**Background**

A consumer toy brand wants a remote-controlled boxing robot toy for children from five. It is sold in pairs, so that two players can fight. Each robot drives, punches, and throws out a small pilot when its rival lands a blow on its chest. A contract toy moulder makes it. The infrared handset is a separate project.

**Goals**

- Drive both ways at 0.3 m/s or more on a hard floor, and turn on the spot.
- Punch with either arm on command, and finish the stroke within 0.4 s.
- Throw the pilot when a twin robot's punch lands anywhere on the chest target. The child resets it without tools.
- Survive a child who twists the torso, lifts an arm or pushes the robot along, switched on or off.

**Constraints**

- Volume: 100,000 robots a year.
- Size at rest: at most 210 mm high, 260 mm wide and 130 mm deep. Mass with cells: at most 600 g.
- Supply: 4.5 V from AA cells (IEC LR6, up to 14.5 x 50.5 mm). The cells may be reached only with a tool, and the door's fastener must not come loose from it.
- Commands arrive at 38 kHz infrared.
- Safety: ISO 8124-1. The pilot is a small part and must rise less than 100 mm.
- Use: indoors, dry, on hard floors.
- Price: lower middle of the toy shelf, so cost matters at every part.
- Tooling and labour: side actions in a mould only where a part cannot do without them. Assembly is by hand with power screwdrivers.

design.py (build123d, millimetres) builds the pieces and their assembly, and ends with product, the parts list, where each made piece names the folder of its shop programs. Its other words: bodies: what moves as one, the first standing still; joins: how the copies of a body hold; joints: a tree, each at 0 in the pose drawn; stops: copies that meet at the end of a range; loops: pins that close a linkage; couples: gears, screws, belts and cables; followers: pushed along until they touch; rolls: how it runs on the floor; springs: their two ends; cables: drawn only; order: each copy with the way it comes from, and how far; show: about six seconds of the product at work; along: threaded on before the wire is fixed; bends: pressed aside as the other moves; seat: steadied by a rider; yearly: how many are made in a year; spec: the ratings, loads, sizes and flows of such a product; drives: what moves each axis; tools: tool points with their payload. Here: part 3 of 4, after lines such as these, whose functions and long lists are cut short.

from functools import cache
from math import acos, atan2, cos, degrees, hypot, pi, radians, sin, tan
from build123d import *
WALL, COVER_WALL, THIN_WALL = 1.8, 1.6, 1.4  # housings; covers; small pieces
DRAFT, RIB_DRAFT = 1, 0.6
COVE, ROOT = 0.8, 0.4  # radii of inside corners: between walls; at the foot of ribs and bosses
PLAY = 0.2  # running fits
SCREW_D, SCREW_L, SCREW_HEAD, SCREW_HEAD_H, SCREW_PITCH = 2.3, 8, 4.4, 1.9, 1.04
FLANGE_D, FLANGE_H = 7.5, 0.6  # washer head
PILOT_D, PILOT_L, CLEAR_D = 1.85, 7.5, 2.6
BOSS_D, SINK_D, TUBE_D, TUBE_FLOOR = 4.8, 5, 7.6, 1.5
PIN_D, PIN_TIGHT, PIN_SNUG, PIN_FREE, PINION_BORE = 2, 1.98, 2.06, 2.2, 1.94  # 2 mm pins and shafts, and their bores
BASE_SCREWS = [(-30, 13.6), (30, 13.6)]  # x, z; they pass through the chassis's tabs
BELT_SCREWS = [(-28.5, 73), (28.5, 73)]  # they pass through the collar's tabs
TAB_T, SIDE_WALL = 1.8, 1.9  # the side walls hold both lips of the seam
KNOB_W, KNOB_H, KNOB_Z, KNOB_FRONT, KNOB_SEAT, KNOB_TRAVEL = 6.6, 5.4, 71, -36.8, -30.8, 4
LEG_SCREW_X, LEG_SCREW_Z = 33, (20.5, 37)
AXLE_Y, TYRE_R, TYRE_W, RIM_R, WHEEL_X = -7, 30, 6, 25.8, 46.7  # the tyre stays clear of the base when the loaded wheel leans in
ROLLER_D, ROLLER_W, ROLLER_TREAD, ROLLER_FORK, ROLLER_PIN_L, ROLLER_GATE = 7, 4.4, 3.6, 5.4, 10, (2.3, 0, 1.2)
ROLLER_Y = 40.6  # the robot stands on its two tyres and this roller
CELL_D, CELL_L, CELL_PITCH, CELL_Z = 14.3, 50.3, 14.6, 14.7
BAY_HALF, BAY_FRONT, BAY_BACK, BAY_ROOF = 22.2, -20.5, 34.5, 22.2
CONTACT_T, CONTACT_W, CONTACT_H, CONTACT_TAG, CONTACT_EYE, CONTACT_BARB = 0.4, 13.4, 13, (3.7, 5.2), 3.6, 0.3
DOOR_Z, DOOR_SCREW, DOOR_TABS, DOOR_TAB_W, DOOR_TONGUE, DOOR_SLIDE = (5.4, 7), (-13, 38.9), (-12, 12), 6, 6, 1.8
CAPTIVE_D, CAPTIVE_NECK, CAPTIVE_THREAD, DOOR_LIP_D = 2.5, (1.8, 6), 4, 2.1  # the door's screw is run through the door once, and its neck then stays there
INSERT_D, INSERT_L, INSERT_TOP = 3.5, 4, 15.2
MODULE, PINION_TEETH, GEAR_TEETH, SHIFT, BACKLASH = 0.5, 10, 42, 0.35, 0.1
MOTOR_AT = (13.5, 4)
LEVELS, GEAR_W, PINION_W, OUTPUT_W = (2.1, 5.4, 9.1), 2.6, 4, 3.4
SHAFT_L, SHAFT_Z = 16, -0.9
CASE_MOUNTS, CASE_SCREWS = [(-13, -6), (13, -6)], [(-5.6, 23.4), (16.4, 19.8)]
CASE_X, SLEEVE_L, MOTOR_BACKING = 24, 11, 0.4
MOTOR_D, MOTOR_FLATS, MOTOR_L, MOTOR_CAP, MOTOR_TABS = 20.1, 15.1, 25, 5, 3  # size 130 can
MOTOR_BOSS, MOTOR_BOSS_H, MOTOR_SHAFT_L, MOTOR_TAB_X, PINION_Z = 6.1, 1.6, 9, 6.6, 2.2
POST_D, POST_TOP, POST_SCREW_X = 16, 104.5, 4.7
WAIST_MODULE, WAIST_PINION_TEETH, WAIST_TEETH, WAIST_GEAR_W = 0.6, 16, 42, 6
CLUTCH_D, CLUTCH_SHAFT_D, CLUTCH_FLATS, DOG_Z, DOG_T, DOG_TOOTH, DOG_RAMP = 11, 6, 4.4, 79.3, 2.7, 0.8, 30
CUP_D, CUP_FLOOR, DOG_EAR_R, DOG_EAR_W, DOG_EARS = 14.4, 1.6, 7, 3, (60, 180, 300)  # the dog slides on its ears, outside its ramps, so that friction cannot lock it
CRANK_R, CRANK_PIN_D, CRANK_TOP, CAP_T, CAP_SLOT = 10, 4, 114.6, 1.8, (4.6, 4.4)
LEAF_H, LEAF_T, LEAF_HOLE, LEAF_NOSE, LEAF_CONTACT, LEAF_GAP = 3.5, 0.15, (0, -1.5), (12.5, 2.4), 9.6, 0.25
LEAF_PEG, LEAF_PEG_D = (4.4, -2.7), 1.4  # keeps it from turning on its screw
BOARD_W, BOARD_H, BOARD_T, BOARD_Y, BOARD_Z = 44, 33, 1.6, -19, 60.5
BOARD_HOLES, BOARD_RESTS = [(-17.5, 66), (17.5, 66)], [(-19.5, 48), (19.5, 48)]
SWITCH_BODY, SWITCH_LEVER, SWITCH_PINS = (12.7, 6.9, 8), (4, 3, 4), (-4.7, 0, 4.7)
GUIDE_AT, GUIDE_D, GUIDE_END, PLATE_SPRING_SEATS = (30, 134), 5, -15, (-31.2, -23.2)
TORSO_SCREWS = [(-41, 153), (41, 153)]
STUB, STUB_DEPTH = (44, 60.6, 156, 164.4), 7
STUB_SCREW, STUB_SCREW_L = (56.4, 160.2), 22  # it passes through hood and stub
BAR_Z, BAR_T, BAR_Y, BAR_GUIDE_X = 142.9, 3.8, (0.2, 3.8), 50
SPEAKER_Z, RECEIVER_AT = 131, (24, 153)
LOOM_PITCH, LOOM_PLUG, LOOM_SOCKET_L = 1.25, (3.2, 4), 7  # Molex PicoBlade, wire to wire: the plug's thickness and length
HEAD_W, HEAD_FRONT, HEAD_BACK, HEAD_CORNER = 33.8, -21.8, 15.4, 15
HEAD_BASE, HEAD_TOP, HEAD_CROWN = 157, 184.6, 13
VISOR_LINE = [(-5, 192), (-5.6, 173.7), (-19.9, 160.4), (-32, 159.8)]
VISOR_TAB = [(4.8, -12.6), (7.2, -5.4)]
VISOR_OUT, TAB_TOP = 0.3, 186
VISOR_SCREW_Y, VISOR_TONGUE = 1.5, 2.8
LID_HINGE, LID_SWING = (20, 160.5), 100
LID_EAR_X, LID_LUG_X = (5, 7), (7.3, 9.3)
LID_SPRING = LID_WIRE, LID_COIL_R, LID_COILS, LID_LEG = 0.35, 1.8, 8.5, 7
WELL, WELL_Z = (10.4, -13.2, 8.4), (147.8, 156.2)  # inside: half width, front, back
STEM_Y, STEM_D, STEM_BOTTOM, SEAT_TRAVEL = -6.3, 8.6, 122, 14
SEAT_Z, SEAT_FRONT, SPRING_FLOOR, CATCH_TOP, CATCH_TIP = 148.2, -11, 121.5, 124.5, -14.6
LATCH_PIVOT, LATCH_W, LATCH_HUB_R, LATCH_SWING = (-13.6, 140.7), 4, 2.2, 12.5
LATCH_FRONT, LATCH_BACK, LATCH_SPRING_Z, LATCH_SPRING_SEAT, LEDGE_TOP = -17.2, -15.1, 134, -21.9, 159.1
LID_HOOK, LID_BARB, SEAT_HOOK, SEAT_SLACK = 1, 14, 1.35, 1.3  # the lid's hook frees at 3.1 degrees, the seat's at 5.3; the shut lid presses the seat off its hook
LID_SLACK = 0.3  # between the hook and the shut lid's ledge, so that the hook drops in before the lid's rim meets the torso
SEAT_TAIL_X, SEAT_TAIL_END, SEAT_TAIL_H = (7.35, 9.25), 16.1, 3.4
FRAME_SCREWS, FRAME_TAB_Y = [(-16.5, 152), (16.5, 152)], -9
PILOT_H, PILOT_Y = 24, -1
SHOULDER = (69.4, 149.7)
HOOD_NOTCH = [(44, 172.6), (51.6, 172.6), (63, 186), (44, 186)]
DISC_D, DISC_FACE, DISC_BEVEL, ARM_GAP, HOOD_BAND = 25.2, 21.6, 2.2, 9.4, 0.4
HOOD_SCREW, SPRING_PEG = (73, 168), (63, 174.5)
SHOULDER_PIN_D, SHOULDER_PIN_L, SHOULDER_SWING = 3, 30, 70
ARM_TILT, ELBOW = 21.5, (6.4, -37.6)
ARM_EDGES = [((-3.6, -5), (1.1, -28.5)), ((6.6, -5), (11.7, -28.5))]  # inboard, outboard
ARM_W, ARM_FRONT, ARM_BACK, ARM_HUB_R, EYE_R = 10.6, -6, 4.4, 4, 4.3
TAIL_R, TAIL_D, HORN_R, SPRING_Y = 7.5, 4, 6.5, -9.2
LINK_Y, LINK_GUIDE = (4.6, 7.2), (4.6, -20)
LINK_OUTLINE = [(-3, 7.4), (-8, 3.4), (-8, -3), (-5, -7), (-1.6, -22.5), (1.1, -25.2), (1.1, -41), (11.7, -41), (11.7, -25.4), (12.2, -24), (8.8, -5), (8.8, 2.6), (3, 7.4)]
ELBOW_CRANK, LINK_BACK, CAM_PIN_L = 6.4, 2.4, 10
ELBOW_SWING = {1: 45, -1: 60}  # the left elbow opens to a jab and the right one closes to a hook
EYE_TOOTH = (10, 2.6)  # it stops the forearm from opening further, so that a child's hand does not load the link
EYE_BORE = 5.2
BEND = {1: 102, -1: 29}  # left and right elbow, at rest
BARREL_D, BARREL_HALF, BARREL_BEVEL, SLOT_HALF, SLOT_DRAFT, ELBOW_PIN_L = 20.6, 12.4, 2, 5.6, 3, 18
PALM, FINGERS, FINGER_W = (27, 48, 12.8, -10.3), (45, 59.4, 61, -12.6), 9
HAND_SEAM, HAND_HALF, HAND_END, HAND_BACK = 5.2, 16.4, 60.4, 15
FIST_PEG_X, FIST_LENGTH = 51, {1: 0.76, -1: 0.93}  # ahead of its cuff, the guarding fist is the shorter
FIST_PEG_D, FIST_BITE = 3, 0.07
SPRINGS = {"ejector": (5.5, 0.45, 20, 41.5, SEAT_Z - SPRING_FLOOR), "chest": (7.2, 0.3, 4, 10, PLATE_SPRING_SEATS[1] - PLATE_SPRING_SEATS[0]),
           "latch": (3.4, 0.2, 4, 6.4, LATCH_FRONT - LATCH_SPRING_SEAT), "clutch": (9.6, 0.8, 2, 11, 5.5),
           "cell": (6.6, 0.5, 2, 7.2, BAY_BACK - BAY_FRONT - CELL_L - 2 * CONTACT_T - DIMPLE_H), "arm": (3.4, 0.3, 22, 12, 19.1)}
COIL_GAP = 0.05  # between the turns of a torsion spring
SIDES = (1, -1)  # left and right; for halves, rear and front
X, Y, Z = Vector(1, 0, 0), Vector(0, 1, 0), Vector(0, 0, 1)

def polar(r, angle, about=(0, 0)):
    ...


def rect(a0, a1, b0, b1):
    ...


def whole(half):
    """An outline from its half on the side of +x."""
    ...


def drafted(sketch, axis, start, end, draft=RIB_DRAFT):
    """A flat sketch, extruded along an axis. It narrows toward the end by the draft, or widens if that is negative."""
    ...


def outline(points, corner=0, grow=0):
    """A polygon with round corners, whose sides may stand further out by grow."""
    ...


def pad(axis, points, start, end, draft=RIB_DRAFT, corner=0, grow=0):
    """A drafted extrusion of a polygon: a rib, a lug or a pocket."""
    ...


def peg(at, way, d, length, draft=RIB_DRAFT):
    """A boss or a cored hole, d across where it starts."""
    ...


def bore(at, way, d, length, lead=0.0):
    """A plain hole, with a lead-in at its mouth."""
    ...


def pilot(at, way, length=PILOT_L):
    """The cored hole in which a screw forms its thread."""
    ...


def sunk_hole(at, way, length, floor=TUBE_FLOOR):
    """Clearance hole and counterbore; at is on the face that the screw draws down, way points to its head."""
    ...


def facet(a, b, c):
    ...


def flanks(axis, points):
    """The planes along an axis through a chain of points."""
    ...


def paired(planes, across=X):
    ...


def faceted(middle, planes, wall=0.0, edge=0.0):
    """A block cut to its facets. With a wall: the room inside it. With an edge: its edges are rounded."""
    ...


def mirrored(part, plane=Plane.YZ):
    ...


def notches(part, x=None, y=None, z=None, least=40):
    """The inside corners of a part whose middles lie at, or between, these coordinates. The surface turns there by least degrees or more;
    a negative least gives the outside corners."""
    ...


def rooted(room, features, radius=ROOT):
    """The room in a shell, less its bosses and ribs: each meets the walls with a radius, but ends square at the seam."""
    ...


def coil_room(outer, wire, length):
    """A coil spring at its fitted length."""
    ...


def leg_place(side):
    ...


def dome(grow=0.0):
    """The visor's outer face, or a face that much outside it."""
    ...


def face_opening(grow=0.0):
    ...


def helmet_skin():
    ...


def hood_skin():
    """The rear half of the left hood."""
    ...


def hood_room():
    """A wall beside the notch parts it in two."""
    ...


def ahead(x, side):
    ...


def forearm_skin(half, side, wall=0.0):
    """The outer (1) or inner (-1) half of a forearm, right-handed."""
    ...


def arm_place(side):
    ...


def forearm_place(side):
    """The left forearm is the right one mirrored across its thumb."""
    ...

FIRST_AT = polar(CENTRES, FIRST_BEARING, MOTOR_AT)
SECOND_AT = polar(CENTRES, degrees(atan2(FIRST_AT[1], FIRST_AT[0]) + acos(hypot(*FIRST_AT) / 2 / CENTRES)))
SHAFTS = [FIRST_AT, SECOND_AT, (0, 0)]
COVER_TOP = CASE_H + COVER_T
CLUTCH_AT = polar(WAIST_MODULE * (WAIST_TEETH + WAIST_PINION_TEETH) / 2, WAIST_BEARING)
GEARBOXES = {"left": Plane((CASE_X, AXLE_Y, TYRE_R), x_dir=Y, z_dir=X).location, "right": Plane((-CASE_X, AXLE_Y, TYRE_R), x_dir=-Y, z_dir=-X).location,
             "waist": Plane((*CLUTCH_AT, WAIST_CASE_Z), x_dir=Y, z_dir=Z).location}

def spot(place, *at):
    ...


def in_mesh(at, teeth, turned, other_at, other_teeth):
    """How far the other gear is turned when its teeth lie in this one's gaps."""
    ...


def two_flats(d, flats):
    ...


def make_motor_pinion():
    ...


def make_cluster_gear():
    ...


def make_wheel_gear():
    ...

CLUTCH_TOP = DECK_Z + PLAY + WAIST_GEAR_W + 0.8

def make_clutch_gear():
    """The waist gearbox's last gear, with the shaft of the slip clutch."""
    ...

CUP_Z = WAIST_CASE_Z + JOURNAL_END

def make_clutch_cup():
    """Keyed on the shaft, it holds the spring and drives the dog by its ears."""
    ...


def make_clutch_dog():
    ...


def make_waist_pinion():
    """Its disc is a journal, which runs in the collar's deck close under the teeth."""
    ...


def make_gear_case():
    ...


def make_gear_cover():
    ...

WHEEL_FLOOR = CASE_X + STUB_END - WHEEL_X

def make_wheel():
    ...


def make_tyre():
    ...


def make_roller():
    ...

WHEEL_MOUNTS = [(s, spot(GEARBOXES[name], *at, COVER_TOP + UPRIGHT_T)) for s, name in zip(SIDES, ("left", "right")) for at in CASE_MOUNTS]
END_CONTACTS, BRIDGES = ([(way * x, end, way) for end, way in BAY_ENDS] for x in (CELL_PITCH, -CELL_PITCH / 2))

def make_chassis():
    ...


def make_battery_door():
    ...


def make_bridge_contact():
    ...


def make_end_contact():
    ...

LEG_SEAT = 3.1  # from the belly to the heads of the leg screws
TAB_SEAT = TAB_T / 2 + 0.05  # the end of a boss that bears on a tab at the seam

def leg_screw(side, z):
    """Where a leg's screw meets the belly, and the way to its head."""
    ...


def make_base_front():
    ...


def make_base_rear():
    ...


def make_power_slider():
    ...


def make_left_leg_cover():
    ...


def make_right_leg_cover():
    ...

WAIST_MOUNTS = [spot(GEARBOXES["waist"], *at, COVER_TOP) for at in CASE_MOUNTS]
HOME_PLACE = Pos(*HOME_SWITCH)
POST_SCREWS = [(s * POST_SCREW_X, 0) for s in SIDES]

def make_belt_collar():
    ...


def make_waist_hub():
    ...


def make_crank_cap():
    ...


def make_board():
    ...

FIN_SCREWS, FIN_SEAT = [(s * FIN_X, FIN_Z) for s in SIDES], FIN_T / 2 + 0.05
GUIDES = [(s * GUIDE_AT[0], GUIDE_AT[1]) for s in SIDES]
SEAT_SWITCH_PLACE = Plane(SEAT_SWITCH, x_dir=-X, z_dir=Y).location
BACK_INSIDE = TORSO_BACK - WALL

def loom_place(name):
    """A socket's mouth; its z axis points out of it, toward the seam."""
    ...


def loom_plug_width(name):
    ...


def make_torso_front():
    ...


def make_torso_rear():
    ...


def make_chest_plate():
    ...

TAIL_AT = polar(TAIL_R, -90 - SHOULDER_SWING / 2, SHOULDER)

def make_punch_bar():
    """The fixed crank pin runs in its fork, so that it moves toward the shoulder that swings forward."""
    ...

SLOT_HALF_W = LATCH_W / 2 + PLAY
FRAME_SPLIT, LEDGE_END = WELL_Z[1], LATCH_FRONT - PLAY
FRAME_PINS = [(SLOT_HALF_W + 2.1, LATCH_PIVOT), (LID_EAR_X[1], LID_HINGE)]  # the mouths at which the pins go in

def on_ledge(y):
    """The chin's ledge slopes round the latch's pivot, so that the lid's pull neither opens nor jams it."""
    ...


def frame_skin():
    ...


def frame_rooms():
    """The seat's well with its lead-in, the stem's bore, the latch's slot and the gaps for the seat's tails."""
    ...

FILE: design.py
def make_ejector_frame():
    y, z = LID_HINGE
    with BuildSketch() as ear:  # its heel stops the lid
        with Locations(LID_HINGE):
            Circle(2.5)
        add(outline([(y - 2.6, FRAME_SPLIT), (y - 2.5, z), (y, z + 2.4), (y + 2.6, z + 3.06), (y + 3.6, z + 2.89), (y + 3.8, FRAME_SPLIT)]))
    with BuildPart() as frame:
        add(frame_skin())
        for s in SIDES:
            add(drafted(ear.sketch, "x", s * LID_EAR_X[0], s * LID_EAR_X[1], 0) & pad("z", rect(s * LID_EAR_X[0], s * LID_EAR_X[1], 0, 40), FRAME_SPLIT, z + 5))
        add(pad("z", rect(-2, 2, y - LID_LEG - 0.5, y - 3), FRAME_SPLIT, z - LID_COIL_R - LID_WIRE / 2, 0))  # the lid spring's leg lies on it
        add(pad("z", rect(-0.7, 0.7, y - 3.2, y + 3.2), FRAME_SPLIT, z - 0.4) - bore((-2, y, z), X, 2 * LID_COIL_R + LID_WIRE + 0.1, 4))  # a cradle holds its coil in line for the pin
        add([pad("z", rect(s * 2.2, s * 3.3, y - 1.6, y + 1.6), FRAME_SPLIT, z - 1.2) for s in SIDES])
        fillet(notches(frame.part, x=(-LID_EAR_X[0] + 1, LID_EAR_X[0] - 1), z=(FRAME_SPLIT, z - 2.5)), ROOT)
        add(frame_rooms(), mode=Mode.SUBTRACT)
        add(peg((0, STEM_Y, SPRING_FLOOR), Z, 4.2, SEAT_TRAVEL + 3))  # guides the spring
        add([bore((x, *at), -X, PIN_TIGHT, 18, 0.4) for x, at in FRAME_PINS] + [bore((x, FRAME_TAB_Y - 1, high), Y, CLEAR_D, 4) for x, high in FRAME_SCREWS], mode=Mode.SUBTRACT)
    return frame.part


def catch_width():
    return pad("z", rect(-LATCH_W / 2, LATCH_W / 2, CATCH_TIP - 1, STEM_Y), SEAT_Z, STEM_BOTTOM)


def seat_catch():
    """The rib down the stem's front, and the catch at its foot."""
    stem = STEM_Y - STEM_D / 2
    side = [(stem + 1, SEAT_Z), (SEAT_FRONT, SEAT_Z), (SEAT_FRONT - 0.3, CATCH_TOP), (CATCH_TIP, CATCH_TOP), (CATCH_TIP, CATCH_TOP - 0.9), (CATCH_TIP + 1.1, STEM_BOTTOM), (stem + 1.2, STEM_BOTTOM)]
    return pad("x", side, -LATCH_W, LATCH_W, 0) & catch_width()


def tail_width(side, start, top):
    return pad("z", rect(side * SEAT_TAIL_X[0], side * SEAT_TAIL_X[1], start, SEAT_TAIL_END + 0.1), SEAT_Z, top)

def make_ejector_seat():
    """Its two tails lie under the helmet's nape: it throws the lid open, and is free only when the lid is out of the pilot's way."""
    half, back, pan = WELL[0] - 0.4, WELL[2] - 0.4, SEAT_Z + THIN_WALL
    tail = [(back - 1, SEAT_Z), (back + 0.02, SEAT_Z), (back + 0.1, HEAD_BASE - SEAT_TAIL_H), (SEAT_TAIL_END + 1, HEAD_BASE - SEAT_TAIL_H + 1), (SEAT_TAIL_END + 1, HEAD_BASE), (back - 1, HEAD_BASE)]
    with BuildPart() as seat:
        add(pad("z", rect(-half, half, SEAT_FRONT, back), SEAT_Z, WELL_Z[1] + 3, DRAFT, 1.6))
        add(pad("z", rect(-half + 1.5, half - 1.5, SEAT_FRONT - 3, back - 1.5), pan, WELL_Z[1] + 4, -DRAFT, 1), mode=Mode.SUBTRACT)
        add([peg((0, STEM_Y, SEAT_Z), -Z, STEM_D + 0.3, SEAT_Z - STEM_BOTTOM), seat_catch()])
        add([pad("x", tail, -half, half, 0) & tail_width(s, back - 1.2, HEAD_BASE + 1) for s in SIDES])
        add(peg((0, STEM_Y, SEAT_Z), -Z, SPRINGS["ejector"][0] + 0.2, SEAT_Z - STEM_BOTTOM, -RIB_DRAFT), mode=Mode.SUBTRACT)
    return seat.part


def make_latch():
    """A rocker: its upper hook keeps the lid, its lower one the seat while the lid is open, and its hub ends the seat's stroke."""
    y, z = LATCH_PIVOT
    low, claw, barb = CATCH_TOP + SEAT_SLACK, CATCH_TIP + SEAT_HOOK, LEDGE_END - LID_HOOK
    with BuildSketch() as side:
        add(outline([(LATCH_FRONT, low), (claw, low), (claw, low + 0.6), (LATCH_BACK, low + 3), (LATCH_BACK, z - 1.6), (y, z), (LATCH_BACK + 0.3, z + 4), (LATCH_BACK, FRAME_SPLIT),
                     (LATCH_BACK - 0.8, LEDGE_TOP + 3), (LATCH_FRONT + 0.4, LEDGE_TOP + 3), (barb, on_ledge(barb) + LID_SLACK + 0.6),
                     (barb, on_ledge(barb) + LID_SLACK), (LATCH_FRONT, on_ledge(LATCH_FRONT) + LID_SLACK)]))
        with Locations(LATCH_PIVOT):
            Circle(LATCH_HUB_R)
    with BuildPart() as latch:
        add([drafted(side.sketch, "x", 0, s * (LATCH_W / 2 - 0.1), 0) for s in SIDES])
        add([pad("x", rect(LATCH_FRONT - 1, y - 2.85, CATCH_TOP + 3.6, CATCH_TOP + 5.6), 0, s * (SLOT_HALF_W + 1.6)) for s in SIDES])  # rests on the frame
        add(peg((0, LATCH_FRONT, LATCH_SPRING_Z), -Y, 2.6, 1.2, 5))
        add(bore((LATCH_W / 2 - 0.1, y, z), -X, PIN_FREE, 8, 0.3), mode=Mode.SUBTRACT)
    return latch.part


def pilot_figure(wall=0.0):
    with BuildPart() as figure:
        add(pad("z", rect(-5.6, 5.6, -4.4, 5.8), -wall, PILOT_H - 9.5 - wall, 2, 4 - wall, -wall))  # trunk
        fillet(figure.faces().sort_by(Axis.Z)[-1].edges(), 1.8 - wall / 2)
        with BuildPart() as helmet:
            add(peg((0, 0.7, 8), Z, 9 - 2 * wall, PILOT_H - 8 - wall, DRAFT))
            fillet(helmet.faces().sort_by(Axis.Z)[-1].edges(), 3.8 - wall)
    return figure.part


def make_pilot():
    with BuildPart() as figure:
        add(pilot_figure())
        for s in SIDES:
            for plan, top, radius in ((rect(s * 4.4, s * 8, -2.6, 3), 12.5, 1.3), (rect(s * 4.8, s * 7.8, -7, 0), 8.5, 1.1), (rect(s * 0.7, s * 4.6, -9.6, -3), 5, 1.2)):  # arm, forearm, leg
                with BuildPart() as limb:
                    add(pad("z", plan, 0, top, DRAFT, radius + 0.3 - 0.05))
                    fillet(limb.faces().sort_by(Axis.Z)[-1].edges(), radius - 0.3)
        add(pad("z", rect(-2.9, 2.9, -4.25, 0), 12, PILOT_H - 4.2, DRAFT, 1))  # goggles
        add(pilot_figure(WALL), mode=Mode.SUBTRACT)
    return figure.part


VISOR_SEAT = HEAD_TOP - 5.4  # underside of the helmet's screw boss


def chin_ledge():
    foot = LEDGE_END - LID_HOOK - 0.4
    side = [(HEAD_FRONT - 1, HEAD_BASE), (LEDGE_END + 1, HEAD_BASE), (LEDGE_END + 1, on_ledge(LEDGE_END + 1)), (foot, on_ledge(foot)), (HEAD_FRONT - 1, on_ledge(foot))]
    return pad("x", side, -5, 5, 0) & pad("z", rect(-4, 4, HEAD_FRONT - 0.8, LEDGE_END), HEAD_BASE, LEDGE_TOP + 1)


def lid_lug_width(side, top):
    return pad("z", rect(side * (LID_LUG_X[0] - 0.05), side * (LID_LUG_X[1] + 0.1), HEAD_BACK - 2.5, LID_HINGE[0] + 2.6), HEAD_BASE - 1, top)


def make_helmet():
    y, z = LID_HINGE
    with BuildSketch() as lug:
        with Locations(LID_HINGE):
            Circle(2.5)
        add(outline([(HEAD_BACK - 2, z - 3), (y, z - 2.5), (y, z + 2.5), (HEAD_BACK - 2, z + 4)]))
    with BuildPart() as room:
        add(dome())
        add(peg((0, VISOR_SCREW_Y, VISOR_SEAT), Z, BOSS_D, 8, -RIB_DRAFT), mode=Mode.SUBTRACT)
    with BuildPart() as helmet:
        add(helmet_skin())
        add([drafted(lug.sketch, "x", -12, 12, 0) & lid_lug_width(s, z + 5) for s in SIDES])
        add([room.part, face_opening()], mode=Mode.SUBTRACT)
        add(chin_ledge())
        spring = pad("z", rect(-2.4, 2.4, HEAD_BACK - 3, y), z + LID_COIL_R + LID_WIRE / 2, HEAD_BASE - 1, -DRAFT)
        add([spring, pilot((0, VISOR_SCREW_Y, VISOR_SEAT), Z, 6), bore((LID_LUG_X[1] + 0.1, y, z), -X, PIN_FREE, 24, 0.35)], mode=Mode.SUBTRACT)
    return helmet.part


def visor_tongue():
    """It carries the visor on the helmet's screw boss."""
    return pad("z", rect(-3.7, 3.7, VISOR_LINE[0][0] - 2, VISOR_SCREW_Y + 3.1), HEAD_TOP - 0.4, VISOR_SEAT - VISOR_TONGUE, DRAFT, 1)


def behind_visor():
    return pad("z", rect(-30, 30, VISOR_LINE[1][0], 60), VISOR_SEAT, HEAD_TOP + 30, -RIB_DRAFT)


@cache
def visor_skin():
    (a, front), (b, back) = VISOR_TAB
    tab = paired([facet((a, front, TAB_TOP), (b, back, TAB_TOP), (a + 1, front, TAB_TOP - 2.4))]) + flanks("x", [(front - 1.2, TAB_TOP - 4), (front, TAB_TOP - 0.8), (back, TAB_TOP), (back + 0.1, TAB_TOP - 4), (front - 1.2, TAB_TOP - 4)])
    with BuildPart() as skin:
        add([dome(VISOR_OUT), faceted((0, front + 3, TAB_TOP - 2), tab)])
    return skin.part


def make_visor():
    with BuildPart() as visor:
        add(visor_skin())
        add(face_opening(-0.1), mode=Mode.INTERSECT)
        add(dome(VISOR_OUT - THIN_WALL), mode=Mode.SUBTRACT)
        add(visor_tongue())
        add([behind_visor(), bore((0, VISOR_SCREW_Y, VISOR_SEAT - 4), Z, CLEAR_D, 5)], mode=Mode.SUBTRACT)
    return visor.part


def coil_length(wire, turns):
    return turns * (wire + COIL_GAP)


def spring_tips(wire, r, turns, leg):
    """The ends of a torsion spring: it comes in along -x, and winds up the z axis."""
    return Vector(leg, r, 0), Vector(-leg, r, coil_length(wire, turns)).rotate(Axis.Z, 360 * turns)


def torsion_spring(wire, r, turns, leg):
    long = coil_length(wire, turns)
    with BuildPart() as spring:
        add(Pos(0, 0, -wire / 2) * coil_room(2 * r + wire, wire, long + wire))
        add([bore((0, r - 0.01, 0), X, wire - 0.03, leg), Rot(0, 0, 360 * turns) * bore((0, r - 0.01, long), -X, wire - 0.03, leg)])
    return spring.part


def make_lid_spring():
    return torsion_spring(*LID_SPRING)


# ---------------------------------------------------------------- shoulders and arms

HORN_AT = polar(HORN_R, 180 - SHOULDER_SWING / 2, SHOULDER)
LINK_STROKE = {side: 2 * ELBOW_CRANK * sin(radians(swing / 2)) for side, swing in ELBOW_SWING.items()}
CAM_PIN_R = {side: stroke / 2 / sin(radians(SHOULDER_SWING / 2)) for side, stroke in LINK_STROKE.items()}
CAM_PIN_Y, PEG_END = LINK_Y[0] + 0.1, SPRING_Y - 2.4
HOOD_BOSSES = [(HOOD_SCREW[0], 0, HOOD_SCREW[1]), (STUB_SCREW[0], STUB_DEPTH + 0.05, STUB_SCREW[1])]


def cam_pin_at(side):
    """The hood's steel pin that works the tie link: as the arm rises, it opens the left elbow and closes the right one."""
    return polar(CAM_PIN_R[side], ARM_TILT + SHOULDER_SWING / 2 + (180 if side > 0 else 0), SHOULDER)


def on_arm(point, lift=0.0):
    return polar(hypot(*point), degrees(atan2(point[1], point[0])) + ARM_TILT + lift, SHOULDER)


def off_arm(point):
    return polar(hypot(point[0] - SHOULDER[0], point[1] - SHOULDER[1]), degrees(atan2(point[1] - SHOULDER[1], point[0] - SHOULDER[0])) - ARM_TILT)


def hood_shell(way, inside, standing, tie):
    """Half of the left hood, still pointing backward; way is the outline of the arm's opening. The standing bosses reach into it or past the seam;
    the tie runs into the wall."""
    with BuildPart() as shell:
        add(hood_skin())
        add([rooted(hood_room(), standing + inside) - tie, pad("y", way, ARM_GAP, -1, -RIB_DRAFT), pad("y", HOOD_NOTCH, 8, -1, -DRAFT, grow=0.1)], mode=Mode.SUBTRACT)
        add(pad("y", rect(STUB[0], STUB[1], *STUB[2:]), STUB_DEPTH + 0.05, -1, -DRAFT, grow=0.02), mode=Mode.SUBTRACT)
        add(standing)
    return shell.part


def shoulder_socket(mouth):
    """The seat of the shoulder's pin; its boss is cored on behind it."""
    x, z = SHOULDER
    end = SHOULDER_PIN_L / 2 + 0.1
    return [peg((x, end, z), -Y, SHOULDER_PIN_D + 0.02, end - mouth, -0.55), peg((x, mouth, z), Y, SHOULDER_PIN_D + 0.8, 0.4, 45), peg((x, end, z), Y, 2.2, DISC_FACE - COVER_WALL - end - 0.2)]


def hood_rear(side):
    x, z = SHOULDER
    cam = cam_pin_at(side)
    way = [(50, 125), (50, BAR_Z + 2.6), (x - 6, BAR_Z + 2.6), (x, z + 8.4), (100, z + 15.6), (100, 125)]
    face = DISC_FACE - COVER_WALL + 0.3
    post, seat = Vector(SPRING_PEG[0], SPRING_Y + 1.9, SPRING_PEG[1]), Vector(cam[0], LINK_Y[1] + PLAY, cam[1])
    with BuildSketch() as boss:
        SlotCenterPoint([(a + b) / 2 for a, b in zip(SHOULDER, cam)], cam, BOSS_D)
        with Locations(SHOULDER):
            Circle(SHOULDER_PIN_D)
    with BuildPart() as hood:
        standing = [drafted(boss.sketch, "y", seat.Y, face, -RIB_DRAFT), peg(post, Y, 3.2, 25.2, -RIB_DRAFT)]
        free, tied = (peg(at, Y, TUBE_D, DISC_FACE, -RIB_DRAFT) for at in HOOD_BOSSES)
        add(hood_shell(way, [free], standing, tied))
        add(peg(post, -Y, 2.1, post.Y - PEG_END + 2))  # the arm's spring hangs on the post's tip
        add([bore(seat, Y, PIN_TIGHT, CAM_PIN_Y + CAM_PIN_L - seat.Y, 0.3), peg(seat, Y, 1.6, 11.5)], mode=Mode.SUBTRACT)
        add([hole for at in HOOD_BOSSES for hole in sunk_hole(at, Y, DISC_FACE)], mode=Mode.SUBTRACT)
        add(shoulder_socket(LINK_Y[1] + PLAY), mode=Mode.SUBTRACT)
    return hood.part


def make_left_hood_rear():
    return hood_rear(1)


def make_right_hood_rear():
    return mirrored(hood_rear(-1))


@cache
def make_left_hood_front():
    x, z = SHOULDER
    (a, b), (c, d) = ARM_EDGES
    way = [on_arm(a), on_arm(b), (100, 120), on_arm(d, SHOULDER_SWING), on_arm(c, SHOULDER_SWING)]  # its ends stop the arm
    face, hub = DISC_FACE - COVER_WALL + 0.3, -ARM_FRONT + PLAY
    socket = (SPRING_PEG[0], -PEG_END - 0.4, SPRING_PEG[1])  # for the tip of the rear half's post
    inside = [peg(at, Y, BOSS_D, DISC_FACE, -RIB_DRAFT) for at in HOOD_BOSSES] + [peg(socket, Y, BOSS_D - 0.4, 10, -RIB_DRAFT)]
    inside.append(pad("y", rect(x - HORN_R, x - HORN_R + 1.1, z - 4.8, z + 4.8), PLAY - PEG_END, DISC_FACE, -RIB_DRAFT))  # keeps the spring on the arm's peg
    tie = pad("y", rect(STUB[0], STUB_SCREW[0], STUB_SCREW[1] - 1.7, STUB_SCREW[1] + 1.7), STUB_DEPTH + 0.05, DISC_FACE, -RIB_DRAFT)  # ties the boss to the wall
    with BuildPart() as hood:
        add(hood_shell(way, inside, [peg((x, hub, z), Y, SHOULDER_PIN_D + 3, face - hub, -RIB_DRAFT)], tie))
        holes = [pilot(at, Y, depth) for at, depth in zip(HOOD_BOSSES, (15, 10))] + [peg(socket, Y, 2.2, 4.2), peg(socket, Y, 3, 0.4, 45)]
        add(holes + shoulder_socket(hub), mode=Mode.SUBTRACT)
        mirror(about=Plane.XZ, mode=Mode.REPLACE)
    return hood.part


def make_right_hood_front():
    return mirrored(make_left_hood_front())


def arm_pockets(start, end):
    """The channels in the upper arm's front and back."""
    (a, b), (c, d) = ARM_EDGES
    edge = lambda p, q, z, inset: (p[0] + (q[0] - p[0]) * (z - p[1]) / (q[1] - p[1]) + inset, z)
    spans = ((-4.6, -26), (-27.3, -31.5)) if end < 0 else ((-4.6, LINK_GUIDE[1] + 2.4), (LINK_GUIDE[1] - 2.4, -31.5))
    return [pad("y", [edge(a, b, high, 1.5), edge(a, b, low, 1.5), edge(c, d, max(low, d[1]), -1.5)[:1] + (low,), edge(c, d, high, -1.5)], start, end, -DRAFT, 0.5) for high, low in spans]


@cache
def make_left_upper_arm():
    (a, b), (c, d) = ARM_EDGES
    x, z = ELBOW
    tail, horn, stop = off_arm(TAIL_AT), off_arm(HORN_AT), EYE_R - 0.1
    with BuildPart() as arm:
        for end, at, wide, tip in ((ARM_FRONT, horn, 3, 3.6), (ARM_BACK, tail, 3, TAIL_D)):
            with BuildSketch(mode=Mode.PRIVATE) as front:
                Circle(ARM_HUB_R)
                add(outline([(-2.6, 0), a, b, (b[0], z), (d[0], z), d, c, (3.4, 1.6)]))
                with Locations(Rot(0, 0, degrees(atan2(at[1], at[0])))):
                    Rectangle(hypot(*at), wide, align=(Align.MIN, Align.CENTER))
                with Locations(at):
                    Circle(tip / 2)
            add(drafted(front.sketch, "y", 0, end))
        necks = [[(ARM_FRONT, -25), (-EYE_R + 0.1, -28.2), (-EYE_R + 0.1, z - 1), (-9, z - 1), (-9, -25)], [(ARM_BACK, -27.6), (stop, -30.6), (stop, z - 1), (9, z - 1), (9, -27.6)]]
        add([pad("x", neck, -10, 20, 0) for neck in necks], mode=Mode.SUBTRACT)
        add(bore((x - ARM_W / 2 + 0.1, 0, z), X, 2 * EYE_R, ARM_W - 0.2))
        add(pad("y", rect(x - ARM_W / 2 + 0.6, x + ARM_W / 2 - 0.6, z - EYE_TOOTH[0], z - EYE_BORE / 2), 0, EYE_TOOTH[1]))
        add(arm_pockets(-2.6, ARM_FRONT - 1) + arm_pockets(-1, ARM_BACK + 1), mode=Mode.SUBTRACT)
        add([peg((horn[0], ARM_FRONT, horn[1]), -Y, 2.1, ARM_FRONT - PEG_END), peg((LINK_GUIDE[0], ARM_BACK, LINK_GUIDE[1]), Y, BOSS_D - 0.2, LINK_Y[1] + 0.15 - ARM_BACK)])
        holes = [*(peg((0, 0, 0), Y * s, SHOULDER_PIN_D + PLAY, 7, -0.55) for s in SIDES), peg((0, ARM_FRONT, 0), Y, SHOULDER_PIN_D + 0.8, 0.4, 45), bore((x - 7, 0, z), X, EYE_BORE, 14)]
        add(holes + [pilot((LINK_GUIDE[0], LINK_Y[1] + 0.15, LINK_GUIDE[1]), -Y, 8.7)], mode=Mode.SUBTRACT)
    return arm.part


def make_right_upper_arm():
    return mirrored(make_left_upper_arm())


def link_jaws():
    """The slot in a tie link's foot, in which the forearm's pin runs."""
    half = PIN_FREE / 2
    return rect(LINK_Y[0] - 1, ELBOW_CRANK + PIN_D / 2 + 0.15, ELBOW[1] - half, ELBOW[1] + half)


def tie_link(side):
    """It slides on the upper arm's back, and is drawn at the middle of its stroke. The hood's pin and the forearm's run in its two
    cross slots, so that it drives the elbow both ways, and a hand that bends the elbow only lifts the arm against its spring."""
    x, z = ELBOW
    back, sole = link_jaws()[1][0] + LINK_BACK, min(b for _, b in LINK_OUTLINE)
    with BuildSketch() as front:
        add(outline(LINK_OUTLINE, 0.5))
        for at, d in (((0, 0), SHOULDER_PIN_D), (LINK_GUIDE, BOSS_D - 0.2)):
            with Locations(at):
                SlotCenterToCenter(LINK_STROKE[side] + 0.6, d + PLAY, rotation=90, mode=Mode.SUBTRACT)
        with Locations((-side * (CAM_PIN_R[side] + PLAY) / 2, 0)):
            SlotCenterToCenter(CAM_PIN_R[side] + PLAY, PIN_FREE, mode=Mode.SUBTRACT)
    heel = [(LINK_Y[1], sole + 0.1), (back, z - 2), (back, z + 2.4), (LINK_Y[1], z + 6.5)]
    with BuildPart() as link:
        add(drafted(front.sketch, "y", *LINK_Y, 0))
        add(pad("x", heel, -5, 20, 0) & pad("y", rect(x - ARM_W / 2 + 0.5, x + ARM_W / 2 - 0.5, sole - 1, z + 9), LINK_Y[1], back + 1, DRAFT))
        add(pad("x", link_jaws(), -5, 20, 0), mode=Mode.SUBTRACT)
    return link.part


def make_left_tie_link():
    return tie_link(1)


def make_right_tie_link():
    return mirrored(tie_link(-1))


def mid_bend(side):
    return BEND[side] - side * ELBOW_SWING[side] / 2


def elbow_pin_at(side):
    return polar(ELBOW_CRANK, 270 - mid_bend(side))


def elbow_slot(half, side):
    """The upper arm's way through the barrel; its ends meet the arm and its tooth."""
    way = [180 - mid_bend(side) - ELBOW_SWING[side] / 2 - 29, 360 - mid_bend(side) + ELBOW_SWING[side] / 2]
    slot = [(0, 0)] + [polar(BARREL_D / 2 + 4, way[0] + (way[1] - way[0]) * k / 4) for k in range(5)]
    return pad("z", slot, half * SLOT_HALF, -half, -SLOT_DRAFT)


def forearm(half, side):
    pull, cheek = Z * half, BARREL_HALF - 1
    crank, fist = elbow_pin_at(side), ahead(FIST_PEG_X, side)
    with BuildPart() as shell:
        add(forearm_skin(half, side))
        add([forearm_skin(half, side, THIN_WALL), elbow_slot(half, side)], mode=Mode.SUBTRACT)
        add([peg((*at, half * SLOT_HALF), pull, d, cheek - SLOT_HALF + 0.2, -RIB_DRAFT) & forearm_skin(half, side, THIN_WALL / 2) for at, d in (((0, 0), TUBE_D), (crank, 6.6))])
        add(bore((*crank, half * SLOT_HALF), pull, PIN_SNUG, ELBOW_PIN_L / 2 + 0.1 - SLOT_HALF, 0.3), mode=Mode.SUBTRACT)
        if half > 0:  # the elbow's pivot, and a socket for the peg
            add([peg((0, 0, SLOT_HALF), -Z, BOSS_D + 0.2, 2 * SLOT_HALF), peg((fist, 0, HAND_SEAM), Z, 5.6, HAND_BACK - HAND_SEAM - 1.2, -RIB_DRAFT)])
            with BuildSketch(Plane.XY.offset(HAND_SEAM)):  # six flats bite into the round peg
                with Locations((fist, 0)):
                    RegularPolygon((FIST_PEG_D - FIST_BITE) / 2, 6, major_radius=False)
            extrude(amount=HAND_BACK - HAND_SEAM - 2, mode=Mode.SUBTRACT)
            add([pilot((0, 0, -SLOT_HALF), Z, cheek + SLOT_HALF - 1), peg((fist, 0, HAND_SEAM), Z, FIST_PEG_D + 0.7, 0.5, 45)], mode=Mode.SUBTRACT)
        else:
            add([peg((fist, 0, HAND_SEAM), -Z, 3.6, HAND_SEAM - FINGERS[3] - 1.5, -RIB_DRAFT), bore((fist, 0, HAND_SEAM), Z, FIST_PEG_D, 3)])
            add(sunk_hole((0, 0, -SLOT_HALF), -Z, 8, 2.4), mode=Mode.SUBTRACT)
    return mirrored(shell.part, Plane.XZ) if side > 0 else shell.part


def make_left_forearm_outer():
    return forearm(1, 1)


def make_left_forearm_inner():
    return forearm(-1, 1)


def make_right_forearm_outer():
    return forearm(1, -1)


def make_right_forearm_inner():
    return forearm(-1, -1)


# ---------------------------------------------------------------- coil springs

def coil_spring(name):
    outer, wire, _, _, fitted = SPRINGS[name]
    return coil_room(outer, wire, fitted)


def make_ejector_spring():
    return coil_spring("ejector")


def make_chest_spring():
    return coil_spring("chest")


def make_latch_spring():
    return coil_spring("latch")


def make_clutch_spring():
    return coil_spring("clutch")


def make_cell_spring():
    return coil_spring("cell")


def make_arm_spring():
    return coil_spring("arm")


# ---------------------------------------------------------------- bought parts

def screw(flange=False, length=SCREW_L):
    """Thread-forming screw 2.3, with a pan head or a washer head."""
    r, head = SCREW_D / 2, SCREW_HEAD / 2
    rim = [(FLANGE_D / 2, 0), (FLANGE_D / 2, FLANGE_H), (head, FLANGE_H)] if flange else [(head, 0)]
    with BuildPart() as part:
        with BuildSketch(Plane.XZ):
            Polygon((0, -length), (0.25, -length), (r, 0.8 * SCREW_D - length), (r, 0), *rim, (head, 1.1), (1.45, SCREW_HEAD_H), (0, SCREW_HEAD_H), align=None)
        revolve(axis=Axis.Z)
        with Locations((0, 0, SCREW_HEAD_H)):  # cross recess
            Box(2.4, 0.6, 2, mode=Mode.SUBTRACT)
            Box(0.6, 2.4, 2, mode=Mode.SUBTRACT)
    return part.part


def captive_screw():
    """Pan head M2.5, with its shank necked below the thread's root."""
    (neck, long), r, end = CAPTIVE_NECK, CAPTIVE_D / 2, -CAPTIVE_NECK[1] - CAPTIVE_THREAD
    with BuildPart() as part:
        with BuildSketch(Plane.XZ):
            Polygon((0, end), (r - 0.3, end), (r, end + 0.3), (r, -long), (neck / 2, -long), (neck / 2, 0), (2.5, 0), (2.5, 1), (1.6, 1.7), (0, 1.7), align=None)
        revolve(axis=Axis.Z)
        with Locations((0, 0, 1.7)):  # cross recess
            Box(2.6, 0.6, 2, mode=Mode.SUBTRACT)
            Box(0.6, 2.6, 2, mode=Mode.SUBTRACT)
    return part.part


def insert():
    with BuildPart() as part:
        add(bore((0, 0, 0), -Z, INSERT_D, INSERT_L))
        Hole(CAPTIVE_D / 2)
    return part.part


def loom_plug(name, grow=0.0):
    half, (thick, long) = loom_plug_width(name) / 2, LOOM_PLUG
    with BuildPart() as part:
        add(pad("z", whole([(half, thick / 2), (half, 0.6 - thick / 2), (half - 0.6, -thick / 2)]), 1, 1 - long, 0, grow=grow))  # two cut corners key it
    return part.part


def loom_socket(name):
    half, high = loom_plug_width(name) / 2 + 0.6, LOOM_PLUG[0] / 2 + 0.5
    with BuildPart() as part:
        add(pad("z", rect(-half, half, -high, high), 0, -LOOM_SOCKET_L, 0))
        add(loom_plug(name, -0.01), mode=Mode.SUBTRACT)
    return part.part


def pin(length, d=PIN_D):
    """ISO 2338."""
    with BuildPart() as part:
        add(bore((0, 0, 0), Z, d, length))
        chamfer(part.edges().filter_by(GeomType.CIRCLE), d / 10)
    return part.part


def cell():
    with BuildPart() as part:
        add(bore((0, 0, 0), Z, CELL_D, CELL_L - 1.2))
        chamfer(part.edges().filter_by(GeomType.CIRCLE), 0.4)
        add(bore((0, 0, 1), Z, 5.1, CELL_L - 1))
    return part.part


def motor_can():
    with BuildPart() as can:
        extrude(two_flats(MOTOR_D, MOTOR_FLATS), MOTOR_CAP - MOTOR_L)
        fillet(can.faces().sort_by(Axis.Z)[-1].edges(), 0.9)
        extrude(two_flats(MOTOR_D - 1, MOTOR_FLATS - 1), -MOTOR_L)
        add(bore((0, 0, MOTOR_BOSS_H), -Z, MOTOR_BOSS, MOTOR_BOSS_H + MOTOR_L + MOTOR_TABS / 2))
        add(bore((0, 0, MOTOR_BOSS_H), -Z, PIN_D + 0.04, 2 * MOTOR_BOSS_H + 1), mode=Mode.SUBTRACT)
        with Locations(*[(s * MOTOR_TAB_X, 0, -MOTOR_L - MOTOR_TABS / 2) for s in SIDES]):
            Box(0.4, 2, MOTOR_TABS)
    return can.part


def motor_shaft():
    with BuildPart() as shaft:
        add(bore((0, 0, MOTOR_SHAFT_L), -Z, PIN_D, MOTOR_SHAFT_L + MOTOR_BOSS_H + 0.9))
        chamfer(shaft.edges().group_by(Axis.Z)[-1], 0.2)
    return shaft.part


def motor_capacitor():
    """Soldered across the motor's terminals."""
    z = -MOTOR_L - 1.1
    with BuildPart() as part:
        add(bore((0, 5.6, z - 0.9), Z, 4.4, 1.8))
        fillet(part.edges().filter_by(GeomType.CIRCLE), 0.7)
        for s in SIDES:
            add([bore((0, 5.6, z), X * s, 0.5, MOTOR_TAB_X + 0.3), bore((s * MOTOR_TAB_X, 1, z), Y, 0.44, 4.6)])
    return part.part


def switch_body():
    (long, wide, high), (a, b, _) = SWITCH_BODY, SWITCH_LEVER
    with BuildPart() as body:
        with Locations((0, 0, high / 2)):
            Box(long - 0.4, wide - 0.4, high)
        with Locations((0, 0, high / 2 + 0.4)):
            Box(long, wide, high - 0.8)
        with Locations((0, 0, high)):
            Box(a + KNOB_TRAVEL + 0.2, b + 0.2, 2, mode=Mode.SUBTRACT)
        with Locations(*[(x, 0, -1.2) for x in SWITCH_PINS]):
            Box(1.2, 0.4, 4)
    return body.part


def switch_lever():
    a, b, high = SWITCH_LEVER
    with BuildPart() as lever:
        with Locations((-KNOB_TRAVEL / 2, 0, SWITCH_BODY[2] - 0.95)):
            Box(a, b, high + 0.95, align=(Align.CENTER, Align.CENTER, Align.MIN))
    return lever.part


LEAF_TAGS = (0.4, -0.7)


def leaf_switch_block():
    with BuildPart() as block:
        add(pad("z", [(-3, 0.8), (3, 0.8), (3, -1.5), (5.7, -1.5), (5.7, -3.8), (-1.8, -3.8), (-3, -2.6)], 0, LEAF_H, 0))
        add([pad("z", rect(-4.8, -2.9, y - LEAF_T / 2, y + LEAF_T / 2), 1, LEAF_H - 0.5, 0) for y in LEAF_TAGS])
        moving, fixed = LEAF_TAGS
        add(pad("z", rect(2.9, LEAF_CONTACT + 0.9, fixed - LEAF_T / 2, fixed + LEAF_T / 2), 1, LEAF_H, 0))  # the second leaf, which gives once the contacts have met
        add(bore((LEAF_CONTACT, fixed, (1 + LEAF_H) / 2), Y, 1.2, moving - LEAF_T / 2 - LEAF_GAP - fixed))
        add([bore((*LEAF_HOLE, 0), Z, SCREW_D + 0.1, LEAF_H), bore((*LEAF_PEG, 0), Z, LEAF_PEG_D, LEAF_H)], mode=Mode.SUBTRACT)
    return block.part


def leaf_switch_blade():
    (x, y), low = LEAF_NOSE, LEAF_TAGS[0] - LEAF_T / 2
    under = [(3, low), (x - 2.4, low), (x, y - LEAF_T), (x + 2, low + 0.2)]
    with BuildPart() as blade:
        add(pad("z", under + [(a, b + LEAF_T) for a, b in under[::-1]], 1, LEAF_H, 0))
    return blade.part


def receiver():
    with BuildPart() as part:
        add(pad("z", rect(-3, 3, -3.5, 3.5), 0, -3, 0))
        add(bore((0, 0, 0), Z, 4.4, 2))
        fillet(part.faces().sort_by(Axis.Z)[-1].edges(), 1.8)
        add([pad("y", rect(k * 2.5 - 0.25, k * 2.5 + 0.25, -2, -1.6), -3.4, -7.5, 0) for k in (-1, 0, 1)])
    return part.part


SPEAKER_D = 28  # outside diameter
SPEAKER_H = 5  # depth over all
SPEAKER_RIM = 2  # width of the gasket on the rim
SPEAKER_RIM_H = 0.6  # gasket thickness
SPEAKER_TRAY = 2.6  # basket depth, gasket's face to floor
SPEAKER_FLOOR = 22  # diameter of the basket's floor
SPEAKER_CUP = 13.5  # magnet cup diameter
SPEAKER_VENT = 2.2  # vents in the floor


def make_speaker_basket():
    a, b, g = SPEAKER_D / 2 - SPEAKER_RIM - 0.8, SPEAKER_FLOOR / 2, -SPEAKER_RIM_H
    with BuildPart() as basket:
        with BuildSketch(Plane.XZ):  # 0.5 mm sheet, pressed to a tray with a flat rim
            with BuildLine():
                Polyline((0, -SPEAKER_TRAY), (b, -SPEAKER_TRAY), (a, g), (SPEAKER_D / 2, g), (SPEAKER_D / 2, g - 0.5), (a + 0.5, g - 0.5), (b + 0.4, -SPEAKER_TRAY - 0.5), (0, -SPEAKER_TRAY - 0.5), close=True)
            make_face()
        revolve(axis=Axis.Z)
        with PolarLocations((SPEAKER_CUP + SPEAKER_FLOOR) / 4, 6):
            Cylinder(SPEAKER_VENT / 2, 100, mode=Mode.SUBTRACT)
        with Locations((0, 0, -SPEAKER_H)):
            Cylinder(SPEAKER_CUP / 2, SPEAKER_H - SPEAKER_TRAY, align=(Align.CENTER, Align.CENTER, Align.MIN))  # the magnet in its cup
        fillet(basket.edges().group_by(Axis.Z)[0], 0.5)
    return basket.part


def make_speaker_cone():
    a, g, c = SPEAKER_D / 2 - SPEAKER_RIM, -SPEAKER_RIM_H, SPEAKER_CUP * 0.36
    roll, low = 0.07 * SPEAKER_D, -SPEAKER_TRAY + 0.6
    with BuildPart() as cone:
        with BuildSketch(Plane.XZ):  # rim, roll, cone and dome: one curve drawn twice, 0.25 mm apart
            with BuildLine():
                for up in (0, 0.25):
                    Line((a - 0.02, g + up), (a - 0.8, g + up))
                    ThreePointArc((a - 0.8, g + up), (a - 0.8 - roll / 2, g + up + 0.1 * roll), (a - 0.8 - roll, g + up))
                    Line((a - 0.8 - roll, g + up), (c, low + up))
                    ThreePointArc((c, low + up), (c / 2, low + up + 0.19 * c), (0, low + up + 0.25 * c))
                Line((a - 0.02, g), (a - 0.02, g + 0.25))
                Line((0, low + 0.25 * c), (0, low + 0.25 * c + 0.25))
            make_face()
        revolve(axis=Axis.Z)
    return cone.part


def make_speaker_gasket():
    with BuildPart() as gasket:
        Cylinder(SPEAKER_D / 2, SPEAKER_RIM_H, align=(Align.CENTER, Align.CENTER, Align.MAX))
        Cylinder(SPEAKER_D / 2 - SPEAKER_RIM, SPEAKER_RIM_H, align=(Align.CENTER, Align.CENTER, Align.MAX), mode=Mode.SUBTRACT)
    return gasket.part


def make_speaker_terminals():
    wide = (SPEAKER_FLOOR - SPEAKER_CUP) / 2 - 0.6
    with BuildPart() as terminals:
        with Locations((0, -(SPEAKER_FLOOR + SPEAKER_CUP) / 4, -SPEAKER_TRAY - 0.5)):
            Box(SPEAKER_CUP * 0.38, wide, 0.6, align=(Align.CENTER, Align.CENTER, Align.MAX))
        with Locations((-SPEAKER_CUP * 0.1, -(SPEAKER_FLOOR + SPEAKER_CUP) / 4, -SPEAKER_TRAY - 1.1), (SPEAKER_CUP * 0.1, -(SPEAKER_FLOOR + SPEAKER_CUP) / 4, -SPEAKER_TRAY - 1.1)):
            Cylinder(min(wide, SPEAKER_CUP * 0.2) * 0.4, 0.2, align=(Align.CENTER, Align.CENTER, Align.MAX))  # solder
    return terminals.part


# ---------------------------------------------------------------- where each copy stands

def toward(at, way):
    """A screw's or pin's place: its origin, and the way that its axis points."""
    return Plane(tuple(at), z_dir=tuple(way)).location


def heading(place, way):
    return spot(place, *way) - place.position


NAMES = {1: "left", -1: "right"}
CLUTCH_TURN = in_mesh((0, 0), WAIST_TEETH, 0, CLUTCH_AT, WAIST_PINION_TEETH)
OUTPUT_TURN = {"left": 0, "right": 0, "waist": CLUTCH_TURN - 90}

def train(name):
    """The places of a gearbox's output, second gear, first gear and pinion."""
    at, turned, places = (0, 0), OUTPUT_TURN[name], [GEARBOXES[name] * Rot(0, 0, OUTPUT_TURN[name])]
    for other, level in ((SECOND_AT, LEVELS[1]), (FIRST_AT, LEVELS[0]), (MOTOR_AT, PINION_Z)):
        at, turned = other, in_mesh(at, GEAR_TEETH, turned, other, PINION_TEETH)
        places.append(GEARBOXES[name] * Pos(*at, level) * Rot(0, 0, turned))
    return places


def on_clutch(z):
    return Pos(*CLUTCH_AT, z) * Rot(0, 0, CLUTCH_TURN)


def link_place(side):
    return arm_place(side) * Pos(0, 0, -side * LINK_STROKE[side] / 2)


def elbow_pin_place(side):
    x, y = elbow_pin_at(side)
    return forearm_place(side) * Pos(x, -side * y, -ELBOW_PIN_L / 2)


def cam_pin_place(side):
    x, z = cam_pin_at(side)
    return toward((side * x, CAM_PIN_Y, z), Y)


def arm_spring_ends(side):
    """On the hood's peg and on the arm's horn."""
    a, b = (Vector(side * x, SPRING_Y, z) for x, z in (SPRING_PEG, HORN_AT))
    way, slack = (b - a).normalized(), ((b - a).length - SPRINGS["arm"][4]) / 2
    return a + way * slack, b - way * slack


def contact_place(x, end, way):
    return Plane((x, end, BAY_ROOF), x_dir=X * -way, z_dir=Y * way).location


MOTORS = {name: place * Pos(*MOTOR_AT) for name, place in GEARBOXES.items()}
WHEELS = [GEARBOXES[NAMES[s]] * Pos(0, 0, WHEEL_X - CASE_X) for s in SIDES]
CELLS = [(x, way, (BAY_BACK - CONTACT_T, BAY_FRONT + CONTACT_T)[way > 0]) for x, way in ((CELL_PITCH, -1), (0, 1), (-CELL_PITCH, -1))]  # x, way to plus, foot of the spring
BOARD_PLACE = Plane((0, BOARD_Y, BOARD_Z), x_dir=-X, z_dir=Y).location
SWITCH_PLACE = Plane((0, BOARD_Y, KNOB_Z), x_dir=-X, z_dir=-Y).location
SPEAKER_PLACE = Plane((0, BACK_INSIDE - 1, SPEAKER_Z), x_dir=-X, z_dir=Y).location
SPEAKER_PADS = [(s * SPEAKER_CUP / 10, -(SPEAKER_FLOOR + SPEAKER_CUP) / 4, -SPEAKER_TRAY - 1.3) for s in SIDES]
RECEIVER_PLACE = Plane((RECEIVER_AT[0], BACK_INSIDE, RECEIVER_AT[1]), x_dir=-X, z_dir=Y).location
LID_SPRING_PLACE = Plane((-coil_length(LID_WIRE, LID_COILS) / 2, *LID_HINGE), x_dir=-Y, z_dir=X).location
LEG_SCREWS = [leg_screw(s, z) for s in SIDES for z in LEG_SCREW_Z]

if __name__ == "__main__":
    pan, flanged = screw(), screw(True)
    case, cover, cluster, pinion, wheel_gear = make_gear_case(), make_gear_cover(), make_cluster_gear(), make_motor_pinion(), make_wheel_gear()
    wheel, tyre, roller, bridge, end_contact = make_wheel(), make_tyre(), make_roller(), make_bridge_contact(), make_end_contact()
    can, shaft, capacitor, block, blade, aa = motor_can(), motor_shaft(), motor_capacitor(), leaf_switch_block(), leaf_switch_blade(), cell()
    gear_pin, roller_pin, elbow_pin, shoulder_pin = pin(SHAFT_L), pin(ROLLER_PIN_L), pin(ELBOW_PIN_L), pin(SHOULDER_PIN_L, SHOULDER_PIN_D)
    assembly = Compound(children=[
        Location() * make_base_front(),  # Base front-1
        Location() * make_base_rear(),  # Base rear-1
        Location() * make_belt_collar(),  # Belt collar-1
        Location() * make_chassis(),  # Chassis-1
        leg_place(1) * make_left_leg_cover(),  # Left leg cover-1
        leg_place(-1) * make_right_leg_cover(),  # Right leg cover-1
        *[toward(at + way * LEG_SEAT, way) * pan for at, way in LEG_SCREWS],  # Leg cover screw
        *[toward((x, TAB_SEAT + TUBE_FLOOR, z), Y) * pan for x, z in BASE_SCREWS + BELT_SCREWS],  # Base screw
        Location() * make_battery_door(),  # Battery door-1
        toward((*DOOR_SCREW, DOOR_Z[0]), -Z) * captive_screw(),  # Door screw-1
        Pos(*DOOR_SCREW, INSERT_TOP) * insert(),  # Door insert-1
        *[contact_place(*at) * end_contact for at in END_CONTACTS],  # End contact
        *[contact_place(*at) * bridge for at in BRIDGES],  # Bridge contact
        *[toward((x, foot, CELL_Z), Y * way) * make_cell_spring() for x, way, foot in CELLS],  # Cell spring
        *[toward((x, foot + way * SPRINGS["cell"][4], CELL_Z), Y * way) * aa for x, way, foot in CELLS],  # Cell
        toward((0, ROLLER_Y, ROLLER_D / 2), X) * roller,  # Roller-1
        toward((-ROLLER_PIN_L / 2, ROLLER_Y, ROLLER_D / 2), X) * roller_pin,  # Roller pin-1
        *[place * case for place in GEARBOXES.values()],  # Gear case
        *[place * cover for place in GEARBOXES.values()],  # Gear cover
        *[place * Pos(*at, COVER_TOP) * pan for place in GEARBOXES.values() for at in CASE_SCREWS],  # Gear cover screw
        *[place * Pos(*at, SHAFT_Z) * gear_pin for place in GEARBOXES.values() for at in SHAFTS],  # Gear pin
        *[place * can for place in MOTORS.values()],  # Motor
        *[place * shaft for place in MOTORS.values()],  # Motor shaft
        *[place * capacitor for place in MOTORS.values()],  # Motor capacitor
        *[train(name)[3] * pinion for name in GEARBOXES],  # Motor pinion
        *[train(name)[k] * cluster for name in GEARBOXES for k in (2, 1)],  # Cluster gear
        *[train(NAMES[s])[0] * wheel_gear for s in SIDES],  # Wheel gear
        *[toward(at, X * s) * pan for s, at in WHEEL_MOUNTS],  # Wheel gearbox screw
        *[place * wheel for place in WHEELS],  # Wheel
        *[place * tyre for place in WHEELS],  # Tyre
        *[place * Pos(0, 0, WHEEL_FLOOR + WALL) * pan for place in WHEELS],  # Wheel screw
        BOARD_PLACE * make_board(),  # Board-1
        *[toward((x, BOARD_Y + BOARD_T, z), Y) * pan for x, z in BOARD_HOLES],  # Board screw
        SWITCH_PLACE * switch_body(),  # Power switch-1
        SWITCH_PLACE * switch_lever(),  # Power switch lever-1
        Pos(KNOB_TRAVEL / 2, 0, KNOB_Z) * make_power_slider(),  # Power slider-1
        train("waist")[0] * make_clutch_gear(),  # Clutch gear-1
        on_clutch(CUP_Z) * make_clutch_cup(),  # Clutch cup-1
        on_clutch(CUP_Z + CUP_FLOOR) * make_clutch_spring(),  # Clutch spring-1
        on_clutch(DOG_Z) * make_clutch_dog(),  # Clutch dog-1
        on_clutch(DOG_Z + DOG_T) * make_waist_pinion(),  # Waist pinion-1
        on_clutch(CLUTCH_TOP + 0.1) * flanged,  # Clutch screw-1
        *[Pos(at + Z * TUBE_FLOOR) * pan for at in WAIST_MOUNTS],  # Waist gearbox screw
        Location() * make_waist_hub(),  # Waist hub-1
        Location() * make_crank_cap(),  # Crank cap-1
        *[Pos(*at, POST_TOP + CAP_T) * pan for at in POST_SCREWS],  # Crank cap screw
        *[place * block for place in (HOME_PLACE, SEAT_SWITCH_PLACE)],  # Leaf switch
        *[place * blade for place in (HOME_PLACE, SEAT_SWITCH_PLACE)],  # Leaf switch blade
        *[place * Pos(*LEAF_HOLE, LEAF_H) * pan for place in (HOME_PLACE, SEAT_SWITCH_PLACE)],  # Leaf switch screw
        Location() * make_torso_front(),  # Torso front-1
        Location() * make_torso_rear(),  # Torso rear-1
        *[toward((x, y + TUBE_FLOOR, z), Y) * pan for y, spots in ((0, TORSO_SCREWS), (FIN_SEAT, FIN_SCREWS)) for x, z in spots],  # Torso screw
        SPEAKER_PLACE * make_speaker_basket(),  # Speaker basket-1
        SPEAKER_PLACE * make_speaker_cone(),  # Speaker cone-1
        SPEAKER_PLACE * make_speaker_gasket(),  # Speaker gasket-1
        SPEAKER_PLACE * make_speaker_terminals(),  # Speaker terminals-1
        RECEIVER_PLACE * receiver(),  # Infrared receiver-1
        loom_place("chest") * loom_socket("chest"),  # Chest socket-1
        loom_place("chest") * loom_plug("chest"),  # Chest plug-1
        loom_place("back") * loom_socket("back"),  # Back socket-1
        loom_place("back") * loom_plug("back"),  # Back plug-1
        Location() * make_punch_bar(),  # Punch bar-1
        Location() * make_chest_plate(),  # Chest plate-1
        *[toward((x, PLATE_SPRING_SEATS[0], z), Y) * make_chest_spring() for x, z in GUIDES],  # Chest spring
        *[toward((x, GUIDE_END, z), Y) * flanged for x, z in GUIDES],  # Chest screw
        Location() * make_ejector_frame(),  # Ejector frame-1
        *[toward((x, FRAME_TAB_Y + TAB_T, z), Y) * pan for x, z in FRAME_SCREWS],  # Ejector frame screw
        Pos(0, STEM_Y, SPRING_FLOOR) * make_ejector_spring(),  # Ejector spring-1
        Location() * make_ejector_seat(),  # Ejector seat-1
        Pos(0, PILOT_Y, SEAT_Z + THIN_WALL) * make_pilot(),  # Pilot-1
        Location() * make_latch(),  # Latch-1
        toward((-ROLLER_PIN_L / 2, *LATCH_PIVOT), X) * roller_pin,  # Latch pin-1
        toward((0, LATCH_SPRING_SEAT, LATCH_SPRING_Z), Y) * make_latch_spring(),  # Latch spring-1
        Location() * make_helmet(),  # Helmet-1
        Location() * make_visor(),  # Visor-1
        toward((0, VISOR_SCREW_Y, VISOR_SEAT - VISOR_TONGUE), -Z) * pan,  # Visor screw-1
        toward((-ELBOW_PIN_L / 2, *LID_HINGE), X) * elbow_pin,  # Lid pin-1
        LID_SPRING_PLACE * make_lid_spring(),  # Lid spring-1
        Location() * make_left_hood_front(),  # Left hood front-1
        Location() * make_left_hood_rear(),  # Left hood rear-1
        Location() * make_right_hood_front(),  # Right hood front-1
        Location() * make_right_hood_rear(),  # Right hood rear-1
        *[toward((s * x, y + TUBE_FLOOR, z), Y) * pan for s in SIDES for x, y, z in HOOD_BOSSES[:1]],  # Hood screw
        *[toward((s * x, y + TUBE_FLOOR, z), Y) * screw(length=STUB_SCREW_L) for s in SIDES for x, y, z in HOOD_BOSSES[1:]],  # Stub screw
